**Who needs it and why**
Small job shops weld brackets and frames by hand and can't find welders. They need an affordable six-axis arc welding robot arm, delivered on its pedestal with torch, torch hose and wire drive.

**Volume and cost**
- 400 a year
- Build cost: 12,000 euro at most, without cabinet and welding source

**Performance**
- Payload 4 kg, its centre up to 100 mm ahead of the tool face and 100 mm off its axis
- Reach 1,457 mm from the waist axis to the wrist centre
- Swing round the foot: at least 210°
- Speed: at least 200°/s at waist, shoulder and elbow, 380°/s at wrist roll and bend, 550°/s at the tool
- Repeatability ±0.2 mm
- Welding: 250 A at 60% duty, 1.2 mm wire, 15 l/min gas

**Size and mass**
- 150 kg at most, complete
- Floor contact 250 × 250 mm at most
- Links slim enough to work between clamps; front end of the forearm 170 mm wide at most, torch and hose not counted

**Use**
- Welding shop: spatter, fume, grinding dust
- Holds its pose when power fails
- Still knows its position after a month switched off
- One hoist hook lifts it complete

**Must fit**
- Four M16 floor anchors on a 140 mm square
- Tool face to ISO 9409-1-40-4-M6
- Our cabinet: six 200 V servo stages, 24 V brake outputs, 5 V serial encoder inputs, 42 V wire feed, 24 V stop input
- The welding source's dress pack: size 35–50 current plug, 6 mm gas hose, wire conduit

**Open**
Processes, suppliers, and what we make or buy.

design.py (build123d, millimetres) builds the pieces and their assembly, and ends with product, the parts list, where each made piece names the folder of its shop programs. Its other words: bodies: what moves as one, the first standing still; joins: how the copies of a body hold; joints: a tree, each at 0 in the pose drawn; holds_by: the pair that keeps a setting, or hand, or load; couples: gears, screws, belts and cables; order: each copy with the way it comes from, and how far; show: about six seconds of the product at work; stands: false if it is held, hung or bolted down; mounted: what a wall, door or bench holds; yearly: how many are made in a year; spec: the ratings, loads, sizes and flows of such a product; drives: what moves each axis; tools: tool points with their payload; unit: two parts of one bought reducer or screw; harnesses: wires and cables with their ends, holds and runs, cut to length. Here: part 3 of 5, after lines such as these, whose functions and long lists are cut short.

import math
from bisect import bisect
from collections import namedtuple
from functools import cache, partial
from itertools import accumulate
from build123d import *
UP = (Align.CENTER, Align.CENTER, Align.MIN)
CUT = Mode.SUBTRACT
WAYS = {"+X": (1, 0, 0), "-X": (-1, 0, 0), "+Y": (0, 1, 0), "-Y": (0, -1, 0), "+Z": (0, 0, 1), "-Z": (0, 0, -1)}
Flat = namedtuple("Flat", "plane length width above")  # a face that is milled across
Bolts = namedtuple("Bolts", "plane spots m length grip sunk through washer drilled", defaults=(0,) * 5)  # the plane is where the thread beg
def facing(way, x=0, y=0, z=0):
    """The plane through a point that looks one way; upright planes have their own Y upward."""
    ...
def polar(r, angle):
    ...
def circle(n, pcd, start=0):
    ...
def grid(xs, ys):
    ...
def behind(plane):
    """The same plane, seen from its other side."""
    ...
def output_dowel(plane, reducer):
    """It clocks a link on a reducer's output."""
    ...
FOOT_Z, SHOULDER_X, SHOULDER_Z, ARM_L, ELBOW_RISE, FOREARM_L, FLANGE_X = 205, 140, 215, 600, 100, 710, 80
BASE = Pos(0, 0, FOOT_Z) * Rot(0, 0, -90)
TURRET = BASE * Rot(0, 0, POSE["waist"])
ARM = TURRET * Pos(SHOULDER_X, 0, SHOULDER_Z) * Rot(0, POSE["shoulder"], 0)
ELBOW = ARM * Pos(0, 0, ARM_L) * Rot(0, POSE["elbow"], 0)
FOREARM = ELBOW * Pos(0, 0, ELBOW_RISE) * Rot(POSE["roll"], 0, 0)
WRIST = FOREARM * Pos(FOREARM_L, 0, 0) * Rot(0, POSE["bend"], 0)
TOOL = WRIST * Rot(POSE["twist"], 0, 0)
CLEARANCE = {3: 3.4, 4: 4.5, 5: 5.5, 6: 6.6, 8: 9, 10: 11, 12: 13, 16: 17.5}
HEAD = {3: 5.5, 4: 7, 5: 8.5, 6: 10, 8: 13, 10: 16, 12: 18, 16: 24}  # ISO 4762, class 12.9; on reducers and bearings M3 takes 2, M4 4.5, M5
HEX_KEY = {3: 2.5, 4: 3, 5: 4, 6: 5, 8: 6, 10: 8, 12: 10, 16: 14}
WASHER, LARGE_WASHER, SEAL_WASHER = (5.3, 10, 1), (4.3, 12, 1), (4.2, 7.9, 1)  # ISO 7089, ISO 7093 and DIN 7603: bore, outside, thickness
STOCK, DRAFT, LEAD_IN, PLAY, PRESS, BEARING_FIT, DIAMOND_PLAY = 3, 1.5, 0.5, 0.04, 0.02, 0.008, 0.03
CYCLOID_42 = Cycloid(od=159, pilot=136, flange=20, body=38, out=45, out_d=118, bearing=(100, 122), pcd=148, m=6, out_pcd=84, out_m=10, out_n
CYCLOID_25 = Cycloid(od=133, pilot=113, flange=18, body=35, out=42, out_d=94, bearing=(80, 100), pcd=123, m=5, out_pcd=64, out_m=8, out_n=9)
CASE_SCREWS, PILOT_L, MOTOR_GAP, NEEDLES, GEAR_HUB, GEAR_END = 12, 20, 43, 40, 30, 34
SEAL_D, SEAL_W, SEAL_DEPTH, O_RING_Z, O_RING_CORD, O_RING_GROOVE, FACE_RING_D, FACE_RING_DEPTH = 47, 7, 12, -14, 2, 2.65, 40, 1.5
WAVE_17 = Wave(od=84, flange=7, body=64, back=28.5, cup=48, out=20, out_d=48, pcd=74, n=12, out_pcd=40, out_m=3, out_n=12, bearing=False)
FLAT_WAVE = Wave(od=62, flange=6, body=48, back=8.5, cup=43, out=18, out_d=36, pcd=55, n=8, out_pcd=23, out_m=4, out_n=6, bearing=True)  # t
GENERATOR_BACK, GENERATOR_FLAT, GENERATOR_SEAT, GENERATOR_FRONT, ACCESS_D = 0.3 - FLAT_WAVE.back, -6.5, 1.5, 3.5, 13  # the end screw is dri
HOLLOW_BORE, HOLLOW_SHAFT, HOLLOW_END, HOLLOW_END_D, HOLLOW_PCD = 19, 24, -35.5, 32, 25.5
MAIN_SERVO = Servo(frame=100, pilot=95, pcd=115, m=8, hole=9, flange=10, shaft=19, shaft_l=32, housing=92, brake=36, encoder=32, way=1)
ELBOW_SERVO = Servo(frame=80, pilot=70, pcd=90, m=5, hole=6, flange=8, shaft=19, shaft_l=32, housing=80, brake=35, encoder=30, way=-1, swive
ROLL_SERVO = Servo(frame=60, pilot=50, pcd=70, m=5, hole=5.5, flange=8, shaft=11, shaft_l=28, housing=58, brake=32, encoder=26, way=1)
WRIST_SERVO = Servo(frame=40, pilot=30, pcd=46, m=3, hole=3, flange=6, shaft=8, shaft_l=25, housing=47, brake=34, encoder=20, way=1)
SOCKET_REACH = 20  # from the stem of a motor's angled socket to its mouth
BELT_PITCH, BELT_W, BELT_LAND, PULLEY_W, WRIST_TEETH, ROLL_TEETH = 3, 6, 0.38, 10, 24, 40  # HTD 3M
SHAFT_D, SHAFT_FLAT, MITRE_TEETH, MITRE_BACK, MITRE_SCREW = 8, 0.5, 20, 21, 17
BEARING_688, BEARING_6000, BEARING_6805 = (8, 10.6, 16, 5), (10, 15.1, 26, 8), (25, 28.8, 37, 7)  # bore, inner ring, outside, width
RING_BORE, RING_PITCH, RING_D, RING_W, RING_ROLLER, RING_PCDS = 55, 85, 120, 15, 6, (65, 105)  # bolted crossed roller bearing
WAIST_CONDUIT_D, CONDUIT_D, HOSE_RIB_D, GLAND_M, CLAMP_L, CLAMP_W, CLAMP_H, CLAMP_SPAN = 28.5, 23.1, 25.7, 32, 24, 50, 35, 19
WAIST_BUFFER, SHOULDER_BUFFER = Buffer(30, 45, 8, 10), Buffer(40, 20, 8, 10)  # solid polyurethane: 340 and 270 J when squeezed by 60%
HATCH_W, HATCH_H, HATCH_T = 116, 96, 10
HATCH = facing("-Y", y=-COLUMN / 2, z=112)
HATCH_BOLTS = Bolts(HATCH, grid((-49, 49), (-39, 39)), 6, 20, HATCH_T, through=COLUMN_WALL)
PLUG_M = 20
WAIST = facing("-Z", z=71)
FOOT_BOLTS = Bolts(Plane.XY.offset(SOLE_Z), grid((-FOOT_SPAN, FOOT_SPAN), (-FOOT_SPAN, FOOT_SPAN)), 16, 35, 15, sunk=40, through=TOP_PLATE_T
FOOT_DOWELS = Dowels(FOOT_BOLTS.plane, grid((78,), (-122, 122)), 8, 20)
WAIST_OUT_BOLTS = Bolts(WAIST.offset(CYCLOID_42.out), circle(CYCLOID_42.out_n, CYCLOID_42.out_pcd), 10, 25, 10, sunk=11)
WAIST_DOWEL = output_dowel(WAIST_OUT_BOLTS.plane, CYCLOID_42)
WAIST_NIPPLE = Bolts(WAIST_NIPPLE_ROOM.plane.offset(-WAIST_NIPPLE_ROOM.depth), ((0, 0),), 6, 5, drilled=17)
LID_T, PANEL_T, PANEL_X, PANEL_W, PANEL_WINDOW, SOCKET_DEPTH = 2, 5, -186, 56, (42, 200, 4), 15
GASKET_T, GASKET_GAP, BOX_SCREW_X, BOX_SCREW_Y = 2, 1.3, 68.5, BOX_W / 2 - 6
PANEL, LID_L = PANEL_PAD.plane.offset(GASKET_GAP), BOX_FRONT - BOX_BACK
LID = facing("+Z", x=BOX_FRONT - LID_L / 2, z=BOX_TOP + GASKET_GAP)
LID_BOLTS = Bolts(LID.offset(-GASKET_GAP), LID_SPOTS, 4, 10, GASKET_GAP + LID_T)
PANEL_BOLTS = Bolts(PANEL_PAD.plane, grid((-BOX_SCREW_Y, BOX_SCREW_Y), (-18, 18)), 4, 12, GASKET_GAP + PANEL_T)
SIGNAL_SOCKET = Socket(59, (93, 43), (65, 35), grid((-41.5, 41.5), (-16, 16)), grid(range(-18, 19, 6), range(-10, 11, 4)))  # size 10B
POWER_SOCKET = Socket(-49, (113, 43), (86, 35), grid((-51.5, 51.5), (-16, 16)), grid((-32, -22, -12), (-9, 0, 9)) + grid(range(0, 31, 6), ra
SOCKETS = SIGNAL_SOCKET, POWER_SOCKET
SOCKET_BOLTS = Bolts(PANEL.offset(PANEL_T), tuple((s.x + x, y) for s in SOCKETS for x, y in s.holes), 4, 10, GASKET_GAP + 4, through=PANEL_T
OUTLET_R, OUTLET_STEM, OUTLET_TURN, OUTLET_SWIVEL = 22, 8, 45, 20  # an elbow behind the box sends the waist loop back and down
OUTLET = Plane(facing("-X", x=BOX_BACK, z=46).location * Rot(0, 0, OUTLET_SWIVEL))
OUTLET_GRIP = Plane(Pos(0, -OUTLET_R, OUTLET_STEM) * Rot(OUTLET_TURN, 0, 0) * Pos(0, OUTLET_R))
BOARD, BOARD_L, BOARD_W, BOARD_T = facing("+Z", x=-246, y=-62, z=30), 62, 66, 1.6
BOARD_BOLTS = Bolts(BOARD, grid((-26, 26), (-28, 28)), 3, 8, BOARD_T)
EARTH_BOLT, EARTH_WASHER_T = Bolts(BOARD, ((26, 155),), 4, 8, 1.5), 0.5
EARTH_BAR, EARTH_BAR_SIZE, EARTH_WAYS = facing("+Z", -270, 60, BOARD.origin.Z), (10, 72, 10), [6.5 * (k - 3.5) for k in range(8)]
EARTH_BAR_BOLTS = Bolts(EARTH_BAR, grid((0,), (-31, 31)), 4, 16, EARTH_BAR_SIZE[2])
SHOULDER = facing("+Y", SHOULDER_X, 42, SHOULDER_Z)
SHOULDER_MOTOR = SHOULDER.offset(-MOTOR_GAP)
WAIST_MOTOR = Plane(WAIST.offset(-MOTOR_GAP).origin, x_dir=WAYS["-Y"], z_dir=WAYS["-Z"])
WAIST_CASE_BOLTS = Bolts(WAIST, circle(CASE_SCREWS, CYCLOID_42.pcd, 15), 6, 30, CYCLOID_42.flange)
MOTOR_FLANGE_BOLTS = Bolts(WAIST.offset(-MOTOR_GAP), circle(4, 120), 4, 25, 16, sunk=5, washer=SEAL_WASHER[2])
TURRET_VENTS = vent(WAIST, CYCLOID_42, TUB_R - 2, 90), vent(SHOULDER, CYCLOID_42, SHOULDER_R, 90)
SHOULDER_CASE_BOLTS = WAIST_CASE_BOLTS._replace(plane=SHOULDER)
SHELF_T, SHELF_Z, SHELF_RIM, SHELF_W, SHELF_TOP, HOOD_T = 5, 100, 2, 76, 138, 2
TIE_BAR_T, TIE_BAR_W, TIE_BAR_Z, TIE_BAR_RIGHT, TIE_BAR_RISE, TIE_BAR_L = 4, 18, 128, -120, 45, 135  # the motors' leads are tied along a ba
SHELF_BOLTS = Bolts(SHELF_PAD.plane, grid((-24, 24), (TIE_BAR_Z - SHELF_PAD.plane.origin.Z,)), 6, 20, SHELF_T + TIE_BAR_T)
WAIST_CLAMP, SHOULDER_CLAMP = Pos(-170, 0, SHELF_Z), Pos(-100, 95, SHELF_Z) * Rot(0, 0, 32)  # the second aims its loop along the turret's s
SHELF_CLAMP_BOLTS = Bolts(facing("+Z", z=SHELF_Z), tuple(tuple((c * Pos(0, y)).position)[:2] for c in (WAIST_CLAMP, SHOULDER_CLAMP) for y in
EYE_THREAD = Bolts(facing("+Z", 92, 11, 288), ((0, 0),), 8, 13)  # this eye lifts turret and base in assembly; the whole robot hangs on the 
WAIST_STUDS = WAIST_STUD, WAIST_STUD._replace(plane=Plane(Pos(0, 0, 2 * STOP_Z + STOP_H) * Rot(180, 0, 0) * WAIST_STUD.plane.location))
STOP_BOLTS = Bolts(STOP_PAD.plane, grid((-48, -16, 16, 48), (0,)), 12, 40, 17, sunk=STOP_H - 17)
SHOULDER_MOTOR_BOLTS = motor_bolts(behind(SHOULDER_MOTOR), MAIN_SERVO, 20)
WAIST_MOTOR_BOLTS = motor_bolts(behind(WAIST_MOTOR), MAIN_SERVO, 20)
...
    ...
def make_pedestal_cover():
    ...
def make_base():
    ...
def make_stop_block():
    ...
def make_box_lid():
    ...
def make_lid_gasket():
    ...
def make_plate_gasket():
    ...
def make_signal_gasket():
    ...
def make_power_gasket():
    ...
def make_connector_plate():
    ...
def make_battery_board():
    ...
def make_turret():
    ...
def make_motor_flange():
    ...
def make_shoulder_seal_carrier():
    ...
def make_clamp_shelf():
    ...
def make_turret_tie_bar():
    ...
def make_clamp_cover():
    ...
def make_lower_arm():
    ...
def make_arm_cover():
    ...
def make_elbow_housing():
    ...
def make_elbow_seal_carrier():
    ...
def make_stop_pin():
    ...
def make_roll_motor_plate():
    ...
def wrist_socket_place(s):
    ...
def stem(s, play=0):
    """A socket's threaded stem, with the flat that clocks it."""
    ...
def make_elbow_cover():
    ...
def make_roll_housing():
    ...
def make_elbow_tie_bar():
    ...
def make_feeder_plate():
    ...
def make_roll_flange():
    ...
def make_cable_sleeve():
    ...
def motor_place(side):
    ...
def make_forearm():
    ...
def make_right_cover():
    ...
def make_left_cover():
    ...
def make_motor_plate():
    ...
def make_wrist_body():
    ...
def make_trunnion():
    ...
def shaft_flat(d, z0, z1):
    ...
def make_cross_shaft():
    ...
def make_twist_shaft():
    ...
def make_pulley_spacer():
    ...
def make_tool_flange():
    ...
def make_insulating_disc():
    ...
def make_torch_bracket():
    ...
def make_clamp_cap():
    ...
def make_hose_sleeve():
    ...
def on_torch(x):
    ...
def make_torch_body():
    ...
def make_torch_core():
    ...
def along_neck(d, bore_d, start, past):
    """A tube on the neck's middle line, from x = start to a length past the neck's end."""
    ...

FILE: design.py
# ---- Bought units ----
def fluted_square(s, z0, z1):
    """A motor's square body, with its corners hollowed for the key."""
    with BuildSketch(Plane.XY.offset(z0)) as outline:
        Rectangle(s.frame, s.frame)
        chamfer(outline.vertices(), 0.2 * s.frame)
        with Locations(*circle(4, s.pcd, 45)):
            Circle(HEAD[s.m] / 2 + 2, mode=CUT)
    extrude(outline.sketch, z1 - z0)


def motor_sockets(s):
    """The mouths of a motor's power and encoder sockets; the latter is swivelled toward the motor's back."""
    cap = -s.housing - s.brake
    reach, y, places = (2, 23, (cap + 18, cap + 6)) if s is WRIST_SERVO else (SOCKET_REACH, s.frame / 2 + 15, (-0.7 * s.housing, cap - s.encoder / 2))
    return [Plane(Pos(0, y, z) * Rot(0, s.way * swivel, 0) * facing("+X" if s.way > 0 else "-X", s.way * reach).location) for z, swivel in zip(places, (0, s.swivel))]


def angled_socket(mouth):
    rod(22, -34, 0, plane=mouth)
    rod(19, -32, 0, plane=facing("+Y", *mouth.offset(-SOCKET_REACH).origin))


def make_motor_housing(s):
    with BuildPart() as housing:
        block(s.frame, s.frame, 0.08 * s.frame, -s.flange, 0)
        fluted_square(s, -s.housing, -s.flange)
        add(turned(Turned(steps(-1, s.pilot - PLAY, 2.5))))
        if s is not WRIST_SERVO:
            angled_socket(motor_sockets(s)[0])
            block(0.3 * s.frame, 0.46 * s.housing, 4, 0, 20, plane=facing("+Y", 0, s.frame / 2, -0.77 * s.housing))
        rod(0.8 * s.frame, 5 - s.housing, -s.flange, CUT)
        rod(s.shaft + 0.1, -s.housing, 3, CUT)
        rod(s.hole, -s.flange, 0, CUT, spots=circle(4, s.pcd, 45))
    return housing.part


def make_motor_stator(s):
    with BuildPart() as stator:
        with BuildSketch(Plane.XY.offset(5 - s.housing)):
            Circle(0.4 * s.frame)
            Circle(0.22 * s.frame + 0.5, mode=CUT)
            with PolarLocations(0.28 * s.frame, 12):
                Rectangle(0.14 * s.frame, 0.03 * s.frame, mode=CUT)
        extrude(amount=s.housing - s.flange - 5)
    return stator.part


def make_motor_rotor(s):
    with BuildPart() as rotor:
        add(turned(Turned(steps(-s.housing - s.brake - 6, s.shaft, s.shaft_l), edge=0.3)))
        rod(0.44 * s.frame, 5.2 - s.housing, -s.flange - 0.2)
        rod(0.6 * s.frame, -s.housing - 4, -s.housing - 0.3)  # brake disc
        rod(0.45 * s.frame, -s.housing - s.brake - 5, -s.housing - s.brake - 4)  # code disc
        if s.shaft == MAIN_SERVO.shaft:  # DIN 6885 key 6 x 6, and the thread for the axial screw
            block(6, 22, 2.9, 6, s.shaft / 2 + 2.5, plane=facing("+X", z=s.shaft_l - 13))
            tapped_holes(GEAR_BOLT)
        else:
            mill(shaft_flat(s.shaft, 3, s.shaft_l))
    return rotor.part


def make_motor_brake(s):
    with BuildPart() as brake:
        fluted_square(s, -s.housing - s.brake, -s.housing)
        chamfer(brake.faces().sort_by(Axis.Z)[0].edges(), 0.6)
        if s is WRIST_SERVO:  # both sockets
            block(12, 24, 1, 14, 27, plane=facing("+Y", -4, 0, 12 - s.housing - s.brake))
        else:
            block(0.3 * s.frame, s.brake - 2, 4, 0, 20, plane=facing("+Y", 0, s.frame / 2, 1 - s.housing - s.brake / 2))
        rod(0.6 * s.frame + 2, -s.housing - 4.3, -s.housing, CUT)
        rod(s.shaft + 2, -s.housing - s.brake, 0, CUT)
    return brake.part


def make_motor_encoder(s):
    top = -s.housing - s.brake
    with BuildPart() as encoder:
        add(spun([(0, top - s.encoder), (0.4 * s.frame, top - s.encoder), (0.43 * s.frame, top), (0, top)], rounds=[(1, 0.05 * s.frame)]))
        if s is not WRIST_SERVO:
            angled_socket(motor_sockets(s)[1])
        rod(0.62 * s.frame, top - 8, top, CUT)
        rod(0.62 * s.frame, top - s.encoder + 3, top - 9.6, CUT)  # the wall between the two rooms is the encoder's board
        rod(4, top - 10, top, CUT)
    return encoder.part


GEAR_BOLT = Bolts(Plane.XY.offset(MAIN_SERVO.shaft_l), ((0, 0),), 5, 55, MOTOR_GAP + GEAR_END - MAIN_SERVO.shaft_l)
MAIN_BEARING_Z, MAIN_BEARING_W, WHEEL_Z, WHEEL_W = (-18, 21), 12, (-5.5, 8), 12.5


def make_cycloid_case(c):
    with BuildPart() as case:
        add(turned(Turned(steps(-PILOT_L, c.pilot - PLAY, O_RING_Z - 1.35, c.pilot - 3.1, O_RING_Z + 1.35, c.pilot - PLAY, 0, c.od, c.flange, c.pilot, c.body),
                          steps(-PILOT_L, c.bearing[1], -6, c.bearing[1] - 4, MAIN_BEARING_Z[1], c.bearing[1], c.body), edge=0.3)))
        rod(4, -6, MAIN_BEARING_Z[1], spots=circle(NEEDLES, c.bearing[1] - 5))
        rod(CLEARANCE[c.m], 0, c.flange, CUT, spots=circle(CASE_SCREWS, c.pcd, 15))
    return case.part


def make_cycloid_carrier(c):
    shoulder = MAIN_BEARING_Z[1] + MAIN_BEARING_W
    with BuildPart() as carrier:
        add(turned(Turned(steps(-PILOT_L + 0.5, c.bearing[0] + 6, MAIN_BEARING_Z[0], c.bearing[0], -6), edge=0.3)))
        add(turned(Turned(steps(MAIN_BEARING_Z[1], c.bearing[0], shoulder, c.out_d - PLAY, c.out))))
        rod(0.18 * c.bearing[0], -6, MAIN_BEARING_Z[1], spots=circle(6, 0.7 * c.bearing[0]))  # three posts and three cranks
        rod(GEAR_HUB + 2, -PILOT_L, c.out, CUT)
        rod(c.out_m, c.out - 18, c.out, CUT, spots=circle(c.out_n, c.out_pcd))
        dowel_holes(output_dowel(Plane.XY.offset(c.out), c))
    return carrier.part


def make_cycloid_wheel(c):
    with BuildPart() as wheel:
        with BuildSketch():
            Circle(c.bearing[1] / 2 - 4.8)
            with Locations(*circle(NEEDLES - 1, c.bearing[1] - 8)):
                Circle(2.8, mode=CUT)
            with Locations(*circle(6, 0.7 * c.bearing[0])):
                Circle(0.09 * c.bearing[0], mode=CUT)
            Circle(GEAR_HUB / 2 + 2, mode=CUT)
        extrude(amount=WHEEL_W)
    return wheel.part


def make_main_bearing(c):
    return turned(Turned(steps(0, c.bearing[1] - 0.1, MAIN_BEARING_W), steps(0, c.bearing[0], MAIN_BEARING_W)))


def make_input_gear():
    end = MOTOR_GAP + GEAR_END
    with BuildPart() as gear:
        add(turned(Turned(steps(3.5, GEAR_HUB, 36, 15, end - 12, 21, end), steps(3.5, MAIN_SERVO.shaft, MAIN_SERVO.shaft_l, CLEARANCE[5], end))))
        rod(3, end - 12, end, CUT, spots=circle(12, 19.5))
        with Locations((6.2, 0, 0)):
            Box(12.4, 6, MAIN_SERVO.shaft_l, align=UP, mode=CUT)
    return gear.part


def make_shaft_seal():
    return spun([(GEAR_HUB / 2 + 0.5, 0), (SEAL_D / 2, 0), (SEAL_D / 2, SEAL_W), (SEAL_D / 2 - 2, SEAL_W), (SEAL_D / 2 - 2, 2), (GEAR_HUB / 2 + 2, 2), (GEAR_HUB / 2 + 2, 6), (GEAR_HUB / 2, 5)])


def make_o_ring(bore_d, cord=O_RING_CORD):
    with BuildPart() as ring:
        Torus((bore_d + cord) / 2, cord / 2)
    return ring.part


def race(w, d, play=0):
    """Steps for the race of a strain wave reducer's own output bearing, if it has one."""
    return (w.out - 9 + play, d, w.out - 8 - play, w.out_d + 4 + 2 * play, w.out - 5 + play, d) if w.bearing else ()


def make_wave_housing(w, hub):
    """Circular spline and input bearing cover."""
    with BuildPart() as housing:
        add(turned(Turned(steps(-w.back, w.body - PLAY, 0, w.od, w.flange, w.body - PLAY, w.out - 3),
                          steps(-w.back, hub + 0.2, 3.7 - w.back, w.cup + 0.2, *race(w, w.out_d + 0.2, 0.1), w.out - 3), edge=0.3)))
        rod(CLEARANCE[3], 0, w.flange, CUT, spots=circle(w.n, w.pcd))
    return housing.part


def make_wave_output(w, hole):
    """The flexible cup and its output flange."""
    with BuildPart() as output:
        add(turned(Turned(steps(4 - w.back, w.cup - PLAY, *race(w, w.out_d - PLAY), w.out), steps(4 - w.back, w.cup - 1.6, w.out - 10, hole, w.out), edge=0.2)))
        rod(w.out_m, w.out - 2 * w.out_m, w.out, CUT, spots=circle(w.out_n, w.out_pcd))
    return output.part


def make_roll_generator():
    w = WAVE_17
    with BuildPart() as generator:
        add(turned(Turned(steps(HOLLOW_END, HOLLOW_END_D, -w.back - 0.3, HOLLOW_SHAFT, 4 - w.back, w.cup - 2, 14 - w.back, HOLLOW_SHAFT, w.out + 1), steps(HOLLOW_END, HOLLOW_BORE, w.out + 1), edge=0.3)))
        rod(3, HOLLOW_END, HOLLOW_END + 5.5, CUT, spots=circle(6, HOLLOW_PCD))
    return generator.part


def make_wrist_generator(stub):
    w = FLAT_WAVE
    with BuildPart() as generator:
        add(turned(Turned(steps(GENERATOR_BACK, 18, 4 - w.back, w.cup - 2, GENERATOR_FRONT), edge=0.3)))
        if stub:
            end = TRUNNION_END - PULLEY_Y - PULLEY_W
            rod(SHAFT_D, end, 0)
            mill(shaft_flat(SHAFT_D, end, end + PULLEY_W))
        else:  # a bore with a flat, and the seat of the end washer
            rod(SHAFT_D, GENERATOR_BACK, GENERATOR_FRONT, CUT)
            with Locations((SHAFT_D / 2 - SHAFT_FLAT + 1, 0, GENERATOR_FLAT)):
                Box(2, 6, GENERATOR_SEAT - GENERATOR_FLAT, align=UP)
            rod(ACCESS_D, GENERATOR_SEAT, GENERATOR_FRONT, CUT)
    return generator.part


def make_sealing_cap():
    return turned(Turned(steps(-4.5, ACCESS_D + 0.2, 0)))


def pitch_radius(teeth):
    return teeth * BELT_PITCH / (2 * math.pi)


def make_pulley(teeth, bore_d, flanges=2):
    r = pitch_radius(teeth) - BELT_LAND
    land = PULLEY_W - 1.5
    front = steps(land, 2 * r + 3.6, PULLEY_W) if flanges == 2 else ((2 * r - 2, PULLEY_W),)
    with BuildPart() as pulley:
        add(turned(Turned((*steps(0, 2 * r + 3.6, 1.5, 2 * r, land), *front), steps(0, bore_d, PULLEY_W), edge=0.3)))
        rod(2, 1.5, land if flanges == 2 else PULLEY_W, CUT, spots=circle(teeth, 2 * r - 0.6))
        if bore_d == HOLLOW_BORE:
            add(Pos(0, 0, PULLEY_W) * turned(PULLEY_RIM))
            rod(CLEARANCE[3], 0, PULLEY_W, CUT, spots=circle(6, HOLLOW_PCD))
        else:
            rod(3, 0, r + 1, CUT, facing("+X", z=PULLEY_W / 2))
    return pulley.part


def make_belt(teeth, centres):
    r = pitch_radius(teeth) - BELT_LAND
    tooth = r - 0.3
    half_turn = [polar(tooth, 90 + 360 * k / teeth) for k in range(1, teeth // 2)]
    spots = [*grid(range(0, centres + 1, BELT_PITCH), (-tooth, tooth)), *half_turn, *[(centres - x, y) for x, y in half_turn]]
    with BuildPart() as belt:
        with BuildSketch(Plane.XY.offset((PULLEY_W - BELT_W) / 2)):
            with Locations((centres / 2, 0)):
                SlotCenterToCenter(centres, 2 * r + 2.4)
                SlotCenterToCenter(centres, 2 * r, mode=CUT)
            with Locations(*spots):
                Circle(0.85)
        extrude(amount=BELT_W)
    return belt.part


def make_mitre_gear():
    """Module 1, 20 teeth; the origin is the apex of the pitch cone."""
    lean, pressure, backlash = math.sqrt(0.5), math.radians(20), 0.12
    pitch = MITRE_TEETH / 2 / lean
    flank = []
    for r in (pitch - 1.25, pitch - 0.6, pitch, pitch + 1):
        roll = math.acos(min(pitch * math.cos(pressure) / r, 1))
        half = (math.pi / 2 - backlash) / (2 * pitch) + math.tan(pressure) - pressure - math.tan(roll) + roll
        flank.append((r * lean / (MITRE_TEETH - r * lean), math.degrees(half / lean)))
    rim = [polar(slope, 360 * k / MITRE_TEETH + way * half) for k in range(MITRE_TEETH) for way in (-1, 1) for slope, half in flank[::-way]]
    with BuildPart() as gear:
        add(Solid.make_loft([Wire.make_polygon([(x * z, y * z, z) for x, y in rim]) for z in (7.2, 11)], ruled=True))
        add(spun([(0, 7), (13, 7), (8, 12), (0, 12)]), mode=Mode.INTERSECT)
        rod(16, 10.5, MITRE_BACK)
        rod(SHAFT_D, 0, MITRE_BACK, CUT)
        rod(3, 0, 9, CUT, facing("+X", z=MITRE_SCREW))
    return gear.part


def make_inner_ring(size):
    return turned(Turned(steps(0, size[1], size[3]), steps(0, size[0], size[3]), edge=0.1))


def make_outer_ring(size):
    return turned(Turned(steps(0, size[2], size[3]), steps(0, size[1] + 0.2, size[3]), edge=0.3))


def make_cross_ring(outer):
    """The balls are a bead on the inner ring, in the outer ring's groove."""
    _, track, _, width = BEARING_688
    with BuildPart() as ring:
        add((make_outer_ring if outer else make_inner_ring)(BEARING_688))
        with Locations((0, 0, width / 2)):
            Torus(track / 2, 1 + PLAY * outer, mode=CUT if outer else Mode.ADD)
    return ring.part


def roller_race(play):
    """The V in which the crossed rollers run, as (diameter, z)."""
    d, half = RING_PITCH + play, RING_ROLLER / math.sqrt(2)
    return (d, 0), (d, RING_W / 2 - half), (d + 2 * half, RING_W / 2), (d, RING_W / 2 + half), (d, RING_W)


def make_roll_inner_ring():
    with BuildPart() as ring:
        add(turned(Turned(roller_race(-0.2), steps(0, RING_BORE, RING_W))))
        rod(INNER_RING_BOLTS.m, 0, RING_W, CUT, spots=INNER_RING_BOLTS.spots)
    return ring.part


def make_roll_outer_ring():
    with BuildPart() as ring:
        add(turned(Turned(steps(0, RING_D, RING_W), roller_race(0.2))))
        clearance_holes(within(ROLL_BEARING, OUTER_RING_BOLTS))
    return ring.part


@cache
def make_screw(m, length):
    with BuildPart() as screw:
        add(spun([(0, -length), (0.42 * m, -length), (m / 2, 0.08 * m - length), (m / 2, 0), (HEAD[m] / 2, 0), (HEAD[m] / 2, 0.9 * m), (HEAD[m] / 2 - 0.1 * m, m), (0, m)]))
        hexagon(HEX_KEY[m], 0.45 * m, m, CUT)
    return screw.part


def make_set_screw(m=3, length=4):
    with BuildPart() as screw:
        add(spun([(0, -length), (0.4 * m, -length), (m / 2, 0.1 * m - length), (m / 2, 0), (0, 0)]))
        hexagon(m / 2, -0.4 * m, 0, CUT)
    return screw.part


def make_washer(bore_d, outside_d, t):
    return turned(Turned(steps(0, outside_d, t), steps(0, bore_d, t), edge=0.1))


def make_lock_washer():
    with BuildPart() as washer:
        with BuildSketch():
            Circle(4)
            Circle(2.15, mode=CUT)
            with PolarLocations(3.8, 12):
                Rectangle(1.4, 0.4, mode=CUT)
        extrude(amount=EARTH_WASHER_T)
    return washer.part


def make_earth_bar():
    width, length, height = EARTH_BAR_SIZE
    with BuildPart() as bar:
        Box(width, length, height, align=UP)
        rod(4, -width, width, CUT, facing("+X"), grid(EARTH_WAYS, (height / 2,)))
        rod(5.5, height, height + 3, spots=grid((0,), EARTH_WAYS))  # terminal screws
        block(6, 1, 0.2, height + 1.5, height + 3, CUT, spots=grid((0,), EARTH_WAYS))
        clearance_holes(within(EARTH_BAR, EARTH_BAR_BOLTS))
    return bar.part


def make_dowel(d, length):
    return spun([(0, 0), (0.4 * d, 0), (d / 2, 0.1 * d), (d / 2, length - 0.1 * d), (0.4 * d, length), (0, length)])


def make_diamond_pin(d, length):
    """A dowel whose head is relieved to two narrow lands: it locates along Y, and gives its hole 0.06 each way along X."""
    neck, land = length / 2 - 0.5, d / 8
    with BuildPart() as pin:
        add(make_dowel(d, length))
        with BuildSketch() as head:
            Polygon((0.35 * d, 0), (land, d / 2), (-land, d / 2), (-0.35 * d, 0), (-land, -d / 2), (land, -d / 2), align=None)
            Circle((d - DIAMOND_PLAY) / 2, mode=Mode.INTERSECT)
        rod(2 * d, neck, length, CUT)
        extrude(head.sketch, length)
        add(make_dowel(d, length), mode=Mode.INTERSECT)
    return pin.part


def make_plug():
    with BuildPart() as plug:
        add(turned(Turned(steps(-8, PLUG_M, 0, 26, 4))))
        hexagon(10, -2, 4, CUT)
    return plug.part


def make_buffer(b):
    return spun([(0, -b.stud), (b.m / 2, -b.stud), (b.m / 2, 0), (b.d / 2, 0), (b.d / 2, b.height), (0, b.height)], rounds=[(4, 2)])


def make_stop_bush():
    return turned(Turned(steps(0, BUSH_D, BUSH_L), steps(0, 0.97 * PIN_D, BUSH_L), edge=1))


def make_eye_bolt(b):
    m = b.m
    with BuildPart() as eye:
        add(spun([(0, -b.length), (m / 2, -b.length), (m / 2, 0), (1.25 * m, 0), (1.25 * m, m / 2), (0.75 * m, m - 1), (0, m - 1)]))
        with Locations(facing("+Y", z=2.25 * m)):
            Torus(1.75 * m, m / 2)
    return eye.part


def make_thread_insert():
    return turned(THREAD_INSERT)


def make_grease_nipple():
    with BuildPart() as nipple:
        add(spun([(0, -5), (3, -5), (3, 3), (2.2, 6), (3.2, 8), (2.2, 10), (0, 10)]))
        hexagon(7, 0, 3)
    return nipple.part


def make_conduit_fitting(conduit_d, length):
    with BuildPart() as fitting:
        add(turned(Turned(steps(-7, GLAND_M, 0, conduit_d + 8, length), edge=0.5)))
        hexagon(conduit_d + 10, 0, 5)
        rod(conduit_d, -7, length, CUT)
    return fitting.part


def make_conduit_elbow():
    with BuildPart() as fitting:
        add(make_conduit_fitting(WAIST_CONDUIT_D, OUTLET_STEM))
        with BuildSketch(OUTLET_GRIP) as wall:
            Circle(WAIST_CONDUIT_D / 2 + 3)
            Circle(WAIST_CONDUIT_D / 2, mode=CUT)
        extrude(wall.sketch, 14)
        revolve(wall.sketch, Axis((0, -OUTLET_R, OUTLET_STEM), WAYS["-X"]), OUTLET_TURN)
    return fitting.part


def make_wrist_socket(s):
    with BuildPart() as socket:
        add(turned(Turned(steps(0, s.d + 3, 20 + s.d / 2), edge=1)))
        add(stem(s))
        rod(s.d, -WRIST_MOUTH.origin.Y, 0, plane=WRIST_MOUTH)
    return socket.part


def make_panel_nut(m):
    with BuildPart() as nut:
        hexagon(m + 4, -NUT_T, 0)
        rod(m, -NUT_T, 0, CUT)
    return nut.part


def make_conduit_clamp(conduit_d):
    with BuildPart() as clamp:
        block(CLAMP_L, CLAMP_W, 4, 0, CLAMP_H)
        rod(conduit_d, -CLAMP_L, CLAMP_L, CUT, facing("+X", z=CLAMP_H / 2))
        rod(CLEARANCE[5], 0, CLAMP_H, CUT, spots=grid((0,), (-CLAMP_SPAN, CLAMP_SPAN)))
    return clamp.part


def make_hose_guide():
    inner, outer, end = GUIDE_BORE / 2, GUIDE_D / 2, GUIDE_L / 2
    x, _, z = GUIDE.origin
    with BuildPart() as guide:
        block(CLAMP_L, CLAMP_W, 4, 0, GUIDE_FOOT_T)
        with BuildSketch(Plane.XZ):  # the post
            Polygon((-8, GUIDE_FOOT_T), (10, GUIDE_FOOT_T), (x + 9, z), (x - 9, z), align=None)
        extrude(amount=10, both=True)
        rod(GUIDE_BORE + 2, -end, end, CUT, GUIDE)
        add(spun([(inner, -end), (outer, -end), (outer, end), (inner, end)], GUIDE, [(0, 2.5), (1, 1), (2, 1), (3, 2.5)]))
        rod(CLEARANCE[5], 0, GUIDE_FOOT_T, CUT, spots=grid((0,), (-CLAMP_SPAN, CLAMP_SPAN)))
    return guide.part


def make_cable_clip():
    with BuildPart() as clip:
        block(CLIP_W, CLIP_W, 2, CLIP_EYE - 6, 0)
        rod(8, -6, 6, CUT, facing("+X", z=CLIP_EYE))
        tapped_holes(within(CLIP, CLIP_BOLT))
    return clip.part


def make_tie_post():
    with BuildPart() as post:
        hexagon(POST_FLATS, -POST_L, 0)
        rod(POST_BOLT.m, -thread_depth(POST_BOLT), 0, CUT)
    return post.part


def make_arm_strap():
    with BuildPart() as strap:
        add(skin(ARM_ROWS, "Z", -1.5))
        with Locations((0, ARM_PARTING, STRAP_Z)):
            Box(200, 200, STRAP_W, mode=Mode.INTERSECT)
        add(skin(ARM_ROWS, "Z"), mode=CUT)
    return strap.part


def make_base_socket(s):
    length = s.flange[0] - 20
    with BuildPart() as socket:
        block(*s.flange, 3, 0, 4)
        block(length, 41, 4, 4, 28)
        block(length - 8, 34, 2, 16, 28, CUT)
        block(s.cutout[0] - 2, s.cutout[1] - 2, 2, -SOCKET_DEPTH, 0)
        rod(2, 11, 16, CUT, spots=s.pins)
        rod(CLEARANCE[4], 0, 4, CUT, spots=s.holes)
        for y in (-21.5, 21.5):  # locking lever
            block(length / 2 + 8, 2, 0.5, 15, 24, spots=((length / 4 - 1, y),))
        rod(6, -21.5, 21.5, plane=facing("+Y", length / 2 - 2, 0, 20))
    return socket.part


def make_sensor_base():
    with BuildPart() as base:
        with Locations((0, 0, SENSOR_PIVOT)):
            Sphere(SENSOR_BALL)
        rod(SENSOR_D, DISC_T, DISC_T + SENSOR_BASE_T, Mode.INTERSECT)
        rod(INSULATOR_SHANK[0] + 0.2, 0, SENSOR_L, CUT, spots=SENSOR_BOLTS.spots)
        rod(INSULATOR_COLLAR[0] + 1, SENSOR_BOLTS.grip, SENSOR_L, CUT, spots=SENSOR_BOLTS.spots)
        dowel_holes(within(FLANGE, FLANGE_DOWEL))
    return base.part


def make_collision_sensor():
    """The sprung shell."""
    back = DISC_T + 1
    with BuildPart() as sensor:
        add(turned(Turned((*steps(back, SENSOR_D, 30, SENSOR_D - 2, 31.5, SENSOR_D, SENSOR_L), (SENSOR_D - 6, SENSOR_L + DISC_T)))))
        block(SENSOR_PAD, 20, 1, back, 28, spots=((0, SENSOR_TOP - 10),))
        rod(11, -5, 0, plane=SENSOR_SOCKET)
        with Locations((0, 0, SENSOR_PIVOT)):
            Sphere(SENSOR_BALL + PLAY, arc_size2=25, align=None, mode=CUT)
        rod(INSULATOR_COLLAR[0] + 1, 0, SENSOR_L + DISC_T, CUT, spots=SENSOR_BOLTS.spots)
        tapped_holes(within(FLANGE, SENSOR_THREADS))
        dowel_holes(within(FLANGE, BRACKET_DOWELS))
        bore(SENSOR_CAP)
    return sensor.part


def make_insulating_bush():
    return turned(Turned(steps(-INSULATOR_SHANK[1], INSULATOR_SHANK[0], 0, *INSULATOR_COLLAR), steps(-INSULATOR_SHANK[1], SENSOR_BOLTS.m + 0.2, INSULATOR_COLLAR[1]), edge=0.1))


def make_sensor_cap():
    return turned(Turned(steps(-SENSOR_CAP.depth, SENSOR_CAP.d, 0), edge=0.2))


def make_wire_drive():  # its motor, gears and four feed rolls lie behind the door
    width, height, depth = FEEDER_SIZE
    with BuildPart() as drive:
        block(width, height, 10, 0, depth)
        fillet(drive.faces().sort_by(Axis.Z)[-1].edges(), 3)
        block(width - 20, height - 16, 6, depth, depth + FEEDER_DOOR_T)
        fillet(drive.faces().sort_by(Axis.Z)[-1].edges(), 2)
        for y in (-45, 25):  # the door's hinges
            rod(8, y, y + 20, plane=facing("+Y", width / 2 - 9, 0, depth + 2))
        block(10, 26, 3, depth, depth + 2 * FEEDER_DOOR_T, spots=((20 - width / 2, 0),))  # its latch
        rod(20, 0, 16, plane=facing("-X", -width / 2, 0, WIRE_Z), spots=grid((-22, 14), (0,)))  # knobs that set the pressure of the rolls
        add(FEEDER_OUTLET.location * turned(Turned(steps(0, 38, SPOUT_L), steps(0, WAIST_CONDUIT_D, SPOUT_L), edge=1)))  # the torch connector's nut and kink guard
        coupling = behind(FEEDER_OUTLET).offset(height)  # for the wire drum's conduit
        rod(16, 0, 20, plane=coupling)
        rod(8, 0, 20, CUT, coupling)
        rod(2, -height, 0, CUT, coupling)
        rod(12, -10, 0, plane=FEEDER_SOCKET)
        add(CURRENT_INLET.location * turned(Turned(steps(0, 26, 24), steps(0, 13, 24), edge=1)))  # welding socket 35-50, EN 60974-12
        add(GAS_INLET.location * turned(Turned(steps(0, 16, 18), steps(0, 6, 18), edge=1)))  # push-in fitting for 6 mm hose
        tapped_holes(within(FEEDER, FEEDER_BOLTS))
    return drive.part


def make_wire_liner():
    return along_neck(LINER_D, 2, CORE_X + LINER_PORT.length, CONTACT_TIP.outside[0][1])


def make_neck_insulation():
    return along_neck(INSULATION_D, NECK_D, RING_X, 0)


def make_neck_jacket():
    return along_neck(JACKET_D, INSULATION_D, RING_X + JACKET_SETBACK[0], -JACKET_SETBACK[1])


def make_nozzle_insulator():
    return turned(NOZZLE_INSULATOR)


def make_contact_tip():
    with BuildPart() as tip:
        add(turned(CONTACT_TIP))
        mill(*[Flat(facing(way, x, 0, 59), 10, 8, 1) for way, x in (("+X", 4), ("-X", -4))])
    return tip.part


def make_gas_nipple():
    with BuildPart() as nipple:
        add(turned(Turned((*steps(-GAS_PORT.length, GAS_PORT.m, 0, 4, 5), (5, 5), (4, 8), (5, 8), (3.8, NIPPLE_L)))))
        hexagon(7, 0, 3)
        rod(2.5, -GAS_PORT.length, NIPPLE_L, CUT)
    return nipple.part

def make_liner_nipple():
    with BuildPart() as nipple:
        add(turned(Turned(steps(-LINER_PORT.length, LINER_PORT.m, 0, 8, NIPPLE_L), edge=0.3)))
        hexagon(2.5, -LINER_PORT.length, 1, CUT)
        rod(LINER_D, 1, NIPPLE_L, CUT)
    return nipple.part


# ---- Places ----
def at(frame, plane):
    return frame * plane.location


def spots_of(frame, b):
    return [at(frame, b.plane) * Pos(x, y, b.grip) for x, y in b.spots]


def set_screw(place, shaft_d, z):
    return at(place, facing("+X", shaft_d / 2 - SHAFT_FLAT + 4, 0, z))


REDUCERS = [at(TURRET, WAIST), at(TURRET, SHOULDER), at(ELBOW, ELBOW_JOINT)]
CARRIERS = [at(BASE, WAIST), at(ARM, facing("+Y", y=SHOULDER_HUB.case_y)), at(ARM, facing("+Y", 0, ELBOW_HUB.case_y, ARM_L))]
MOTORS = [at(TURRET, WAIST_MOTOR), at(TURRET, SHOULDER_MOTOR), at(ELBOW, ELBOW_MOTOR), at(ELBOW, ROLL_MOTOR), *[at(FOREARM, motor_place(side)) for side in SIDES]]
BEND_UNIT, CROSS_AXIS = at(FOREARM * Pos(FOREARM_L, 0), BEND), at(WRIST, facing("+Y"))
TRUNNION_AXIS, TWIST_AXIS = at(FOREARM, LEFT_SIDE.offset(-SIDE_Y)), at(WRIST, facing("+X")) * Rot(0, 0, 180 / MITRE_TEETH)
DRIVEN_PULLEYS = [BEND_UNIT * Pos(0, 0, TRUNNION_END - PULLEY_Y - PULLEY_W), CROSS_AXIS * Pos(0, 0, PULLEY_Y + PULLEY_W) * Rot(180, 0, 0)]
WRIST_PULLEYS = [place * Pos(0, 0, MOTOR_SINK + PULLEY_RISE) for place in MOTORS[4:]] + DRIVEN_PULLEYS  # a motor's has its flange inside the belt, a driven one outside
ROLL_MOTOR_PULLEY = MOTORS[3] * Pos(0, 0, ROLL_PULLEY.origin.X - ROLL_MOTOR.origin.X)
CROSS_BEARINGS = [Pos(0, 0, CROSS_BEARING_Y), Pos(0, 0, SPACER_Y + SPACER_L)]
TWIST_BEARINGS = [TWIST_AXIS * Pos(0, 0, TWIST_BEARING_X + k * BEARING_6000[3]) for k in range(2)]
CLAMPS = [TURRET * WAIST_CLAMP, TURRET * SHOULDER_CLAMP, *[at(ARM, ARM_PAD.plane) * Pos(x, 0) for x in (-ARM_CLAMP_SPAN, ARM_CLAMP_SPAN)], at(ELBOW, DRUM_FLAT.plane) * Pos(0, DRUM_CLAMP_Y, TIE_BAR_T) * Rot(0, 0, -90)]
BASE_SOCKETS = [at(BASE, SOCKET_BOLTS.plane) * Pos(s.x, 0, GASKET_GAP) for s in SOCKETS]
VENT_PLUGS = [at(frame, b.plane.offset(-1)) for frame, b in zip((TURRET, TURRET, ELBOW, WRIST), (*TURRET_VENTS, ELBOW_VENT, WRIST_VENT))]
EARTH = at(BASE, BOARD) * Pos(*EARTH_BOLT.spots[0])
EARTH_TERMINALS = at(at(BASE, EARTH_BAR), facing("+X", EARTH_BAR_SIZE[0] / 2, 0, EARTH_BAR_SIZE[2] / 2))
TIP = TOOL * NECK_TIP
WRIST_SOCKET_PLACES = [at(ELBOW, ELBOW_COVER) * wrist_socket_place(s) for s in WRIST_SOCKETS]
SCREWS = {
    "hatch": (Location(), HATCH_BOLTS), "foot": (BASE, FOOT_BOLTS), "stop block": (BASE, STOP_BOLTS), "waist output": (BASE, WAIST_OUT_BOLTS), "lid": (BASE, LID_BOLTS),
    "panel": (BASE, PANEL_BOLTS), "sockets": (BASE, SOCKET_BOLTS), "board": (BASE, BOARD_BOLTS), "earth": (BASE, EARTH_BOLT), "earth bar": (BASE, EARTH_BAR_BOLTS),
    "waist case": (TURRET, WAIST_CASE_BOLTS), "motor flange": (TURRET, MOTOR_FLANGE_BOLTS), "waist motor": (TURRET, WAIST_MOTOR_BOLTS),
    "waist gear": (MOTORS[0], GEAR_BOLT), "shelf": (TURRET, SHELF_BOLTS), "shelf clamps": (TURRET, SHELF_CLAMP_BOLTS),
    "shoulder case": (TURRET, SHOULDER_CASE_BOLTS), "shoulder motor": (TURRET, SHOULDER_MOTOR_BOLTS), "shoulder gear": (MOTORS[1], GEAR_BOLT),
    "shoulder output": (ARM, hub_bolts(SHOULDER_HUB)), "elbow output": (ARM, hub_bolts(ELBOW_HUB)), "arm clamps": (ARM, ARM_CLAMP_BOLTS),
    "elbow case": (ELBOW, ELBOW_CASE_BOLTS), "elbow motor": (ELBOW, ELBOW_MOTOR_BOLTS), "elbow gear": (MOTORS[2], GEAR_BOLT),
    "drum": (ELBOW, DRUM_BOLTS), "roll case": (ELBOW, ROLL_CASE_BOLTS), "roll motor": (ELBOW, ROLL_MOTOR_BOLTS), "roll pulley": (ELBOW, ROLL_PULLEY_BOLTS),
    "roll plate": (ELBOW, ROLL_PLATE_BOLTS), "outer ring": (ELBOW, OUTER_RING_BOLTS), "inner ring": (FOREARM, INNER_RING_BOLTS),
    "elbow cover": (ELBOW, ELBOW_COVER_BOLTS), "post": (ELBOW, POST_BOLT), "drum clamp": (ELBOW, DRUM_CLAMP_BOLTS), "feeder plate": (ELBOW, FEEDER_PLATE_BOLTS), "feeder": (ELBOW, FEEDER_BOLTS),
    "roll output": (FOREARM, ROLL_OUT_BOLTS), "root": (FOREARM, ROOT_BOLTS), "clip": (FOREARM, CLIP_BOLT),
    **{f"{side} cheek": (at(FOREARM, plane), CHEEK_BOLTS) for side, (plane, _) in SIDES.items()},
    **{f"{side} cover": (at(FOREARM, plane), COVER_BOLTS) for side, (plane, _) in SIDES.items()},
    **{f"{side} plate": (at(FOREARM, motor_place(side)), PLATE_BOLTS) for side in SIDES},
    **{f"{side} motor": (at(FOREARM, motor_place(side)), WRIST_MOTOR_BOLTS) for side in SIDES},
    "bend output": (WRIST, BEND_OUT_BOLTS), "twist case": (WRIST, TWIST_CASE_BOLTS), "generator": (TWIST_AXIS, GENERATOR_BOLT), "twist output": (TOOL, TWIST_OUT_BOLTS),
    "sensor": (TOOL, SENSOR_BOLTS), "bracket": (TOOL, BRACKET_BOLTS), "cap": (TOOL, CAP_BOLTS),
}


def screws(m, length):
    """Every screw of one size, in the order of SCREWS."""
    return [place * Pos(0, 0, b.washer) * make_screw(m, length) for frame, b in SCREWS.values() if (b.m, b.length) == (m, length) for place in spots_of(frame, b)]


def dowels(*patterns):
    return [at(frame, p.plane) * Pos(x, y, -p.length / 2) * make_dowel(p.d, p.length) for frame, p in patterns for x, y in p.spots]


def diamond_pin(frame, p, register=(0, 0)):
    """The last pin of a pattern, relieved toward the pilot or dowel that centres the two pieces."""
    x, y = p.spots[-1]
    return at(frame, p.plane) * Pos(x, y, -p.length / 2) * Rot(0, 0, math.degrees(math.atan2(y - register[1], x - register[0]))) * make_diamond_pin(p.d, p.length)


def torch(x):
    return at(TOOL, on_torch(x))


def copies(piece, places):
    return [place * piece for place in places]


if __name__ == "__main__":
    assembly = Compound(children=[
        Pos(0, 0, 0) * make_floor_plate(),  # Floor plate-1
        Pos(0, 0, 0) * make_column(),  # Column-1
        BASE * make_top_plate(),  # Top plate-1
        HATCH.location * make_pedestal_cover(),  # Pedestal cover-1
        HATCH.offset(HATCH_T).location * make_plug(),  # Screw plug-1
        BASE * make_base(),  # Base-1
        at(BASE, LID_BOLTS.plane) * make_lid_gasket(),  # Lid gasket-1
        at(BASE, LID) * make_box_lid(),  # Box lid-1
        at(BASE, PANEL_BOLTS.plane) * make_plate_gasket(),  # Plate gasket-1
        at(BASE, PANEL) * make_connector_plate(),  # Connector plate-1
        BASE_SOCKETS[0] * make_base_socket(SIGNAL_SOCKET),  # Base signal socket-1
        BASE_SOCKETS[1] * make_base_socket(POWER_SOCKET),  # Base power socket-1
        BASE_SOCKETS[0] * Pos(0, 0, -GASKET_GAP) * make_signal_gasket(),  # Signal gasket-1
        BASE_SOCKETS[1] * Pos(0, 0, -GASKET_GAP) * make_power_gasket(),  # Power gasket-1
        at(BASE, BOARD) * make_battery_board(),  # Battery board-1
        EARTH * make_lock_washer(),  # Earth lock washer-1
        at(BASE, EARTH_BAR) * make_earth_bar(),  # Earth bar-1
        at(BASE, OUTLET) * make_conduit_elbow(),  # Conduit fitting-1
        BASE * make_stop_block(),  # Stop block-1
        *copies(make_buffer(WAIST_BUFFER), [at(BASE, b.plane) for b in WAIST_STUDS]),  # Waist buffer
        *copies(make_buffer(SHOULDER_BUFFER), [at(ARM, BACK_STUD.plane), at(TURRET, HORN_STUD.plane)]),  # Stop buffer
        *dowels((BASE, FOOT_DOWELS), (ARM, hub_dowel(ELBOW_HUB))),  # Dowel 8x20
        diamond_pin(BASE, WAIST_DOWEL),  # Diamond pin 8x20-1
        diamond_pin(ARM, hub_dowel(SHOULDER_HUB)),  # Diamond pin 8x20-2
        TURRET * make_turret(),  # Turret-1
        MOTORS[0] * make_motor_flange(),  # Motor flange-1
        MOTORS[1] * make_shoulder_seal_carrier(),  # Shoulder seal carrier-1
        TURRET * make_clamp_shelf(),  # Clamp shelf-1
        TURRET * make_turret_tie_bar(),  # Turret tie bar-1
        TURRET * Pos(0, 0, SHELF_Z + CLAMP_H) * make_clamp_cover(),  # Clamp cover-1
        CLAMPS[0] * make_conduit_clamp(WAIST_CONDUIT_D),  # Waist conduit clamp-1
        *copies(make_conduit_clamp(CONDUIT_D), CLAMPS[1:]),  # Conduit clamp
        CLAMPS[4] * Pos(0, 0, CLAMP_H) * make_hose_guide(),  # Hose guide-1
        at(TURRET, EYE_THREAD.plane) * make_eye_bolt(EYE_THREAD),  # Eye bolt-1
        *copies(make_motor_housing(MAIN_SERVO), MOTORS[:2]),  # Main motor housing
        *copies(make_motor_stator(MAIN_SERVO), MOTORS[:2]),  # Main motor stator
        *copies(make_motor_rotor(MAIN_SERVO), MOTORS[:2]),  # Main motor rotor
        *copies(make_motor_brake(MAIN_SERVO), MOTORS[:2]),  # Main motor brake
        *copies(make_motor_encoder(MAIN_SERVO), MOTORS[:2]),  # Main motor encoder
        *copies(make_motor_housing(ELBOW_SERVO), MOTORS[2:3]),  # Elbow motor housing
        *copies(make_motor_stator(ELBOW_SERVO), MOTORS[2:3]),  # Elbow motor stator
        *copies(make_motor_rotor(ELBOW_SERVO), MOTORS[2:3]),  # Elbow motor rotor
        *copies(make_motor_brake(ELBOW_SERVO), MOTORS[2:3]),  # Elbow motor brake
        *copies(make_motor_encoder(ELBOW_SERVO), MOTORS[2:3]),  # Elbow motor encoder
        *copies(make_motor_housing(ROLL_SERVO), MOTORS[3:4]),  # Roll motor housing
        *copies(make_motor_stator(ROLL_SERVO), MOTORS[3:4]),  # Roll motor stator
        *copies(make_motor_rotor(ROLL_SERVO), MOTORS[3:4]),  # Roll motor rotor
        *copies(make_motor_brake(ROLL_SERVO), MOTORS[3:4]),  # Roll motor brake
        *copies(make_motor_encoder(ROLL_SERVO), MOTORS[3:4]),  # Roll motor encoder
        *copies(make_motor_housing(WRIST_SERVO), MOTORS[4:]),  # Wrist motor housing
        *copies(make_motor_stator(WRIST_SERVO), MOTORS[4:]),  # Wrist motor stator
        *copies(make_motor_rotor(WRIST_SERVO), MOTORS[4:]),  # Wrist motor rotor
        *copies(make_motor_brake(WRIST_SERVO), MOTORS[4:]),  # Wrist motor brake
        *copies(make_motor_encoder(WRIST_SERVO), MOTORS[4:]),  # Wrist motor encoder
        *copies(make_cycloid_case(CYCLOID_42), REDUCERS[:2]),  # Main reducer case
        *copies(make_cycloid_carrier(CYCLOID_42), CARRIERS[:2]),  # Main reducer carrier
        *copies(make_cycloid_wheel(CYCLOID_42), [c * Pos(0, 0, z) * Rot(0, 0, 180 * k) for c in CARRIERS[:2] for k, z in enumerate(WHEEL_Z)]),  # Main reducer disc
        *copies(make_main_bearing(CYCLOID_42), [c * Pos(0, 0, z) for c in CARRIERS[:2] for z in MAIN_BEARING_Z]),  # Main reducer bearing
        *copies(make_input_gear(), MOTORS[:2]),  # Main input gear
        *copies(make_o_ring(CYCLOID_42.pilot - 3), [r * Pos(0, 0, O_RING_Z) for r in REDUCERS[:2]] + [MOTORS[0] * Pos(0, 0, FLANGE_GROOVE[1] + O_RING_GROOVE / 2)]),  # Main O-ring
        *copies(make_cycloid_case(CYCLOID_25), REDUCERS[2:]),  # Elbow reducer case
        *copies(make_cycloid_carrier(CYCLOID_25), CARRIERS[2:]),  # Elbow reducer carrier
        *copies(make_cycloid_wheel(CYCLOID_25), [c * Pos(0, 0, z) * Rot(0, 0, 180 * k) for c in CARRIERS[2:] for k, z in enumerate(WHEEL_Z)]),  # Elbow reducer disc
        *copies(make_main_bearing(CYCLOID_25), [c * Pos(0, 0, z) for c in CARRIERS[2:] for z in MAIN_BEARING_Z]),  # Elbow reducer bearing
        *copies(make_input_gear(), MOTORS[2:3]),  # Elbow input gear
        *copies(make_o_ring(CYCLOID_25.pilot - 3), [r * Pos(0, 0, O_RING_Z) for r in REDUCERS[2:]]),  # Elbow O-ring
        *copies(make_o_ring(FACE_RING_D), [place * Pos(0, 0, c.out + FACE_RING_DEPTH / 2) for place, c in zip(CARRIERS, (CYCLOID_42, CYCLOID_42, CYCLOID_25))]),  # Output O-ring
        *copies(make_washer(*SEAL_WASHER), spots_of(TURRET, MOTOR_FLANGE_BOLTS)),  # Seal washer
        *copies(make_set_screw(6, 6), VENT_PLUGS),  # Vent plug
        *copies(make_shaft_seal(), [m * Pos(0, 0, SEAL_DEPTH - SEAL_W) for m in MOTORS[:3]]),  # Shaft seal
        ARM * make_lower_arm(),  # Lower arm-1
        at(ARM, ARM_PAD.plane.offset(CLAMP_H)) * make_arm_cover(),  # Arm cover-1
        ARM * make_arm_strap(),  # Arm strap-1
        *copies(make_grease_nipple(), [at(ARM, hub_nipple(h).plane) for h in (SHOULDER_HUB, ELBOW_HUB)] + [at(BASE, WAIST_NIPPLE.plane), at(WRIST, WRIST_NIPPLE.plane)]),  # Grease nipple
        ELBOW * make_elbow_housing(),  # Elbow housing-1
        MOTORS[2] * make_elbow_seal_carrier(),  # Elbow seal carrier-1
        at(ELBOW, ELBOW_COVER) * make_elbow_cover(),  # Elbow cover-1
        at(ELBOW, ELBOW_COVER) * Pos(*POST_BOLT.spots[0]) * Rot(0, 0, 30) * make_tie_post(),  # Tie post-1
        WRIST_SOCKET_PLACES[0] * make_wrist_socket(WRIST_SOCKETS[0]),  # Wrist signal socket-1
        WRIST_SOCKET_PLACES[1] * make_wrist_socket(WRIST_SOCKETS[1]),  # Wrist power socket-1
        WRIST_SOCKET_PLACES[0] * Pos(0, 0, -ELBOW_COVER_BOLTS.grip) * make_panel_nut(WRIST_SOCKETS[0].m),  # Panel nut M20-1
        WRIST_SOCKET_PLACES[1] * Pos(0, 0, -ELBOW_COVER_BOLTS.grip) * make_panel_nut(WRIST_SOCKETS[1].m),  # Panel nut M16-1
        at(ELBOW, PIN_SEAT.plane) * make_stop_pin(),  # Stop pin-1
        at(ELBOW, PIN_SEAT.plane.offset(PIN_COLLAR)) * make_stop_bush(),  # Stop bush-1
        at(ELBOW, DRUM) * make_roll_housing(),  # Roll housing-1
        at(ELBOW, DRUM_FLAT.plane) * make_elbow_tie_bar(),  # Elbow tie bar-1
        at(ELBOW, LIFT_THREAD.plane) * make_thread_insert(),  # Thread insert-1
        at(ELBOW, LIFT_THREAD.plane) * make_eye_bolt(LIFT_THREAD),  # Lifting eye-1
        ELBOW * make_feeder_plate(),  # Feeder plate-1
        at(ELBOW, FEEDER) * make_wire_drive(),  # Wire drive-1
        at(ELBOW, ROLL) * make_wave_housing(WAVE_17, HOLLOW_SHAFT),  # Roll reducer housing-1
        at(FOREARM, facing("+X", ROLL.origin.X)) * make_wave_output(WAVE_17, HOLLOW_SHAFT + 0.2),  # Roll reducer output-1
        at(ELBOW, ROLL) * make_roll_generator(),  # Roll wave generator-1
        at(ELBOW, ROLL_PULLEY) * make_pulley(ROLL_TEETH, HOLLOW_BORE),  # Roll pulley-1
        ROLL_MOTOR_PULLEY * make_pulley(ROLL_TEETH, ROLL_SERVO.shaft, flanges=1),  # Roll motor pulley-1
        at(ELBOW, ROLL_PULLEY) * Rot(0, 0, ROLL_BELT_ANGLE) * make_belt(ROLL_TEETH, ROLL_CENTRES),  # Roll belt-1
        MOTORS[3] * make_roll_motor_plate(),  # Roll motor plate-1
        *copies(make_washer(*WASHER), spots_of(ELBOW, ROLL_PLATE_BOLTS)),  # Washer M5
        at(ELBOW, ROLL_BEARING) * make_roll_outer_ring(),  # Roll bearing outer ring-1
        at(FOREARM, facing("+X", ROLL_BEARING.origin.X)) * make_roll_inner_ring(),  # Roll bearing inner ring-1
        *dowels((FOREARM, ROOT_DOWEL), (TOOL, INDEX_PIN)),  # Dowel 3x10
        at(FOREARM, ROLL_OUT_BOLTS.plane) * make_roll_flange(),  # Roll flange-1
        at(FOREARM, ROLL_OUT_BOLTS.plane) * make_cable_sleeve(),  # Cable sleeve-1
        FOREARM * make_forearm(),  # Forearm-1
        at(FOREARM, CLIP) * make_cable_clip(),  # Cable clip-1
        at(FOREARM, RIGHT_SIDE) * make_right_cover(),  # Right cover-1
        at(FOREARM, LEFT_SIDE) * make_left_cover(),  # Left cover-1
        *copies(make_motor_plate(), MOTORS[4:]),  # Motor plate
        *copies(make_pulley(WRIST_TEETH, SHAFT_D, flanges=1), WRIST_PULLEYS),  # Wrist pulley
        WRIST_PULLEYS[0] * Rot(0, 0, 180) * make_belt(WRIST_TEETH, BEND_CENTRES),  # Bend belt-1
        WRIST_PULLEYS[1] * Rot(0, 0, 180) * make_belt(WRIST_TEETH, TWIST_CENTRES),  # Twist belt-1
        BEND_UNIT * make_wave_housing(FLAT_WAVE, 18),  # Bend reducer housing-1
        at(WRIST, BEND) * make_wave_output(FLAT_WAVE, 6),  # Bend reducer output-1
        BEND_UNIT * make_wrist_generator(stub=True),  # Bend wave generator-1
        WRIST * make_wrist_body(),  # Wrist body-1
        TRUNNION_AXIS * make_trunnion(),  # Trunnion-1
        TRUNNION_AXIS * CROSS_BEARINGS[0] * make_inner_ring(BEARING_6805),  # Wrist bearing inner ring-1
        CROSS_AXIS * CROSS_BEARINGS[0] * make_outer_ring(BEARING_6805),  # Wrist bearing outer ring-1
        CROSS_AXIS * make_cross_shaft(),  # Cross shaft-1
        *copies(make_pulley_spacer(), [CROSS_AXIS * b * Pos(0, 0, BEARING_688[3]) for b in CROSS_BEARINGS]),  # Pulley spacer
        *copies(make_cross_ring(outer=False), [CROSS_AXIS * b for b in CROSS_BEARINGS]),  # Cross bearing inner ring
        *copies(make_cross_ring(outer=True), [TRUNNION_AXIS * b for b in CROSS_BEARINGS]),  # Cross bearing outer ring
        *copies(make_mitre_gear(), [CROSS_AXIS, TWIST_AXIS]),  # Mitre gear
        TWIST_AXIS * make_twist_shaft(),  # Twist shaft-1
        *copies(make_inner_ring(BEARING_6000), TWIST_BEARINGS),  # Twist bearing inner ring
        *copies(make_outer_ring(BEARING_6000), TWIST_BEARINGS),  # Twist bearing outer ring
        at(WRIST, TWIST) * make_wave_housing(FLAT_WAVE, 18),  # Twist reducer housing-1
        at(TOOL, TWIST) * make_wave_output(FLAT_WAVE, ACCESS_D),  # Twist reducer output-1
        TWIST_AXIS * Pos(0, 0, NOSE_X) * make_wrist_generator(stub=False),  # Twist wave generator-1
        spots_of(TWIST_AXIS, GENERATOR_BOLT)[0] * make_washer(*LARGE_WASHER),  # End washer-1
        at(TOOL, TWIST_OUT_BOLTS.plane) * make_sealing_cap(),  # Sealing cap-1
        at(TOOL, TWIST_OUT_BOLTS.plane) * make_tool_flange(),  # Tool flange-1
        *dowels((TOOL, FLANGE_DOWEL), (TOOL, TORCH_KEY)),  # Ceramic dowel

        *dowels((TOOL, BRACKET_DOWELS._replace(spots=BRACKET_DOWELS.spots[:1]))),  # Dowel 4x10
        diamond_pin(TOOL, BRACKET_DOWELS, BRACKET_DOWELS.spots[0]),  # Diamond pin 4x10-1
        at(TOOL, FLANGE) * make_insulating_disc(),  # Insulating disc-1
        *copies(make_insulating_bush(), spots_of(TOOL, SENSOR_BOLTS)),  # Insulating bush
        at(TOOL, FLANGE) * make_sensor_base(),  # Collision sensor base-1
        at(TOOL, FLANGE) * make_collision_sensor(),  # Collision sensor-1
        at(at(TOOL, FLANGE), SENSOR_CAP.plane) * make_sensor_cap(),  # Sensor cap-1
        TOOL * make_torch_bracket(),  # Torch bracket-1
        TOOL * make_clamp_cap(),  # Clamp cap-1
        torch(SLEEVE_X) * make_hose_sleeve(),  # Hose sleeve-1
        at(torch(SLEEVE_X), facing("-Z")) * make_conduit_fitting(HOSE_RIB_D, 16),  # Hose gland-1
        torch(BODY_X) * make_torch_body(),  # Torch body-1
        torch(CORE_X) * make_torch_core(),  # Torch core-1
        at(torch(CORE_X), GAS_PORT.plane) * make_gas_nipple(),  # Gas nipple-1
        at(torch(CORE_X), LINER_PORT.plane) * make_liner_nipple(),  # Liner nipple-1
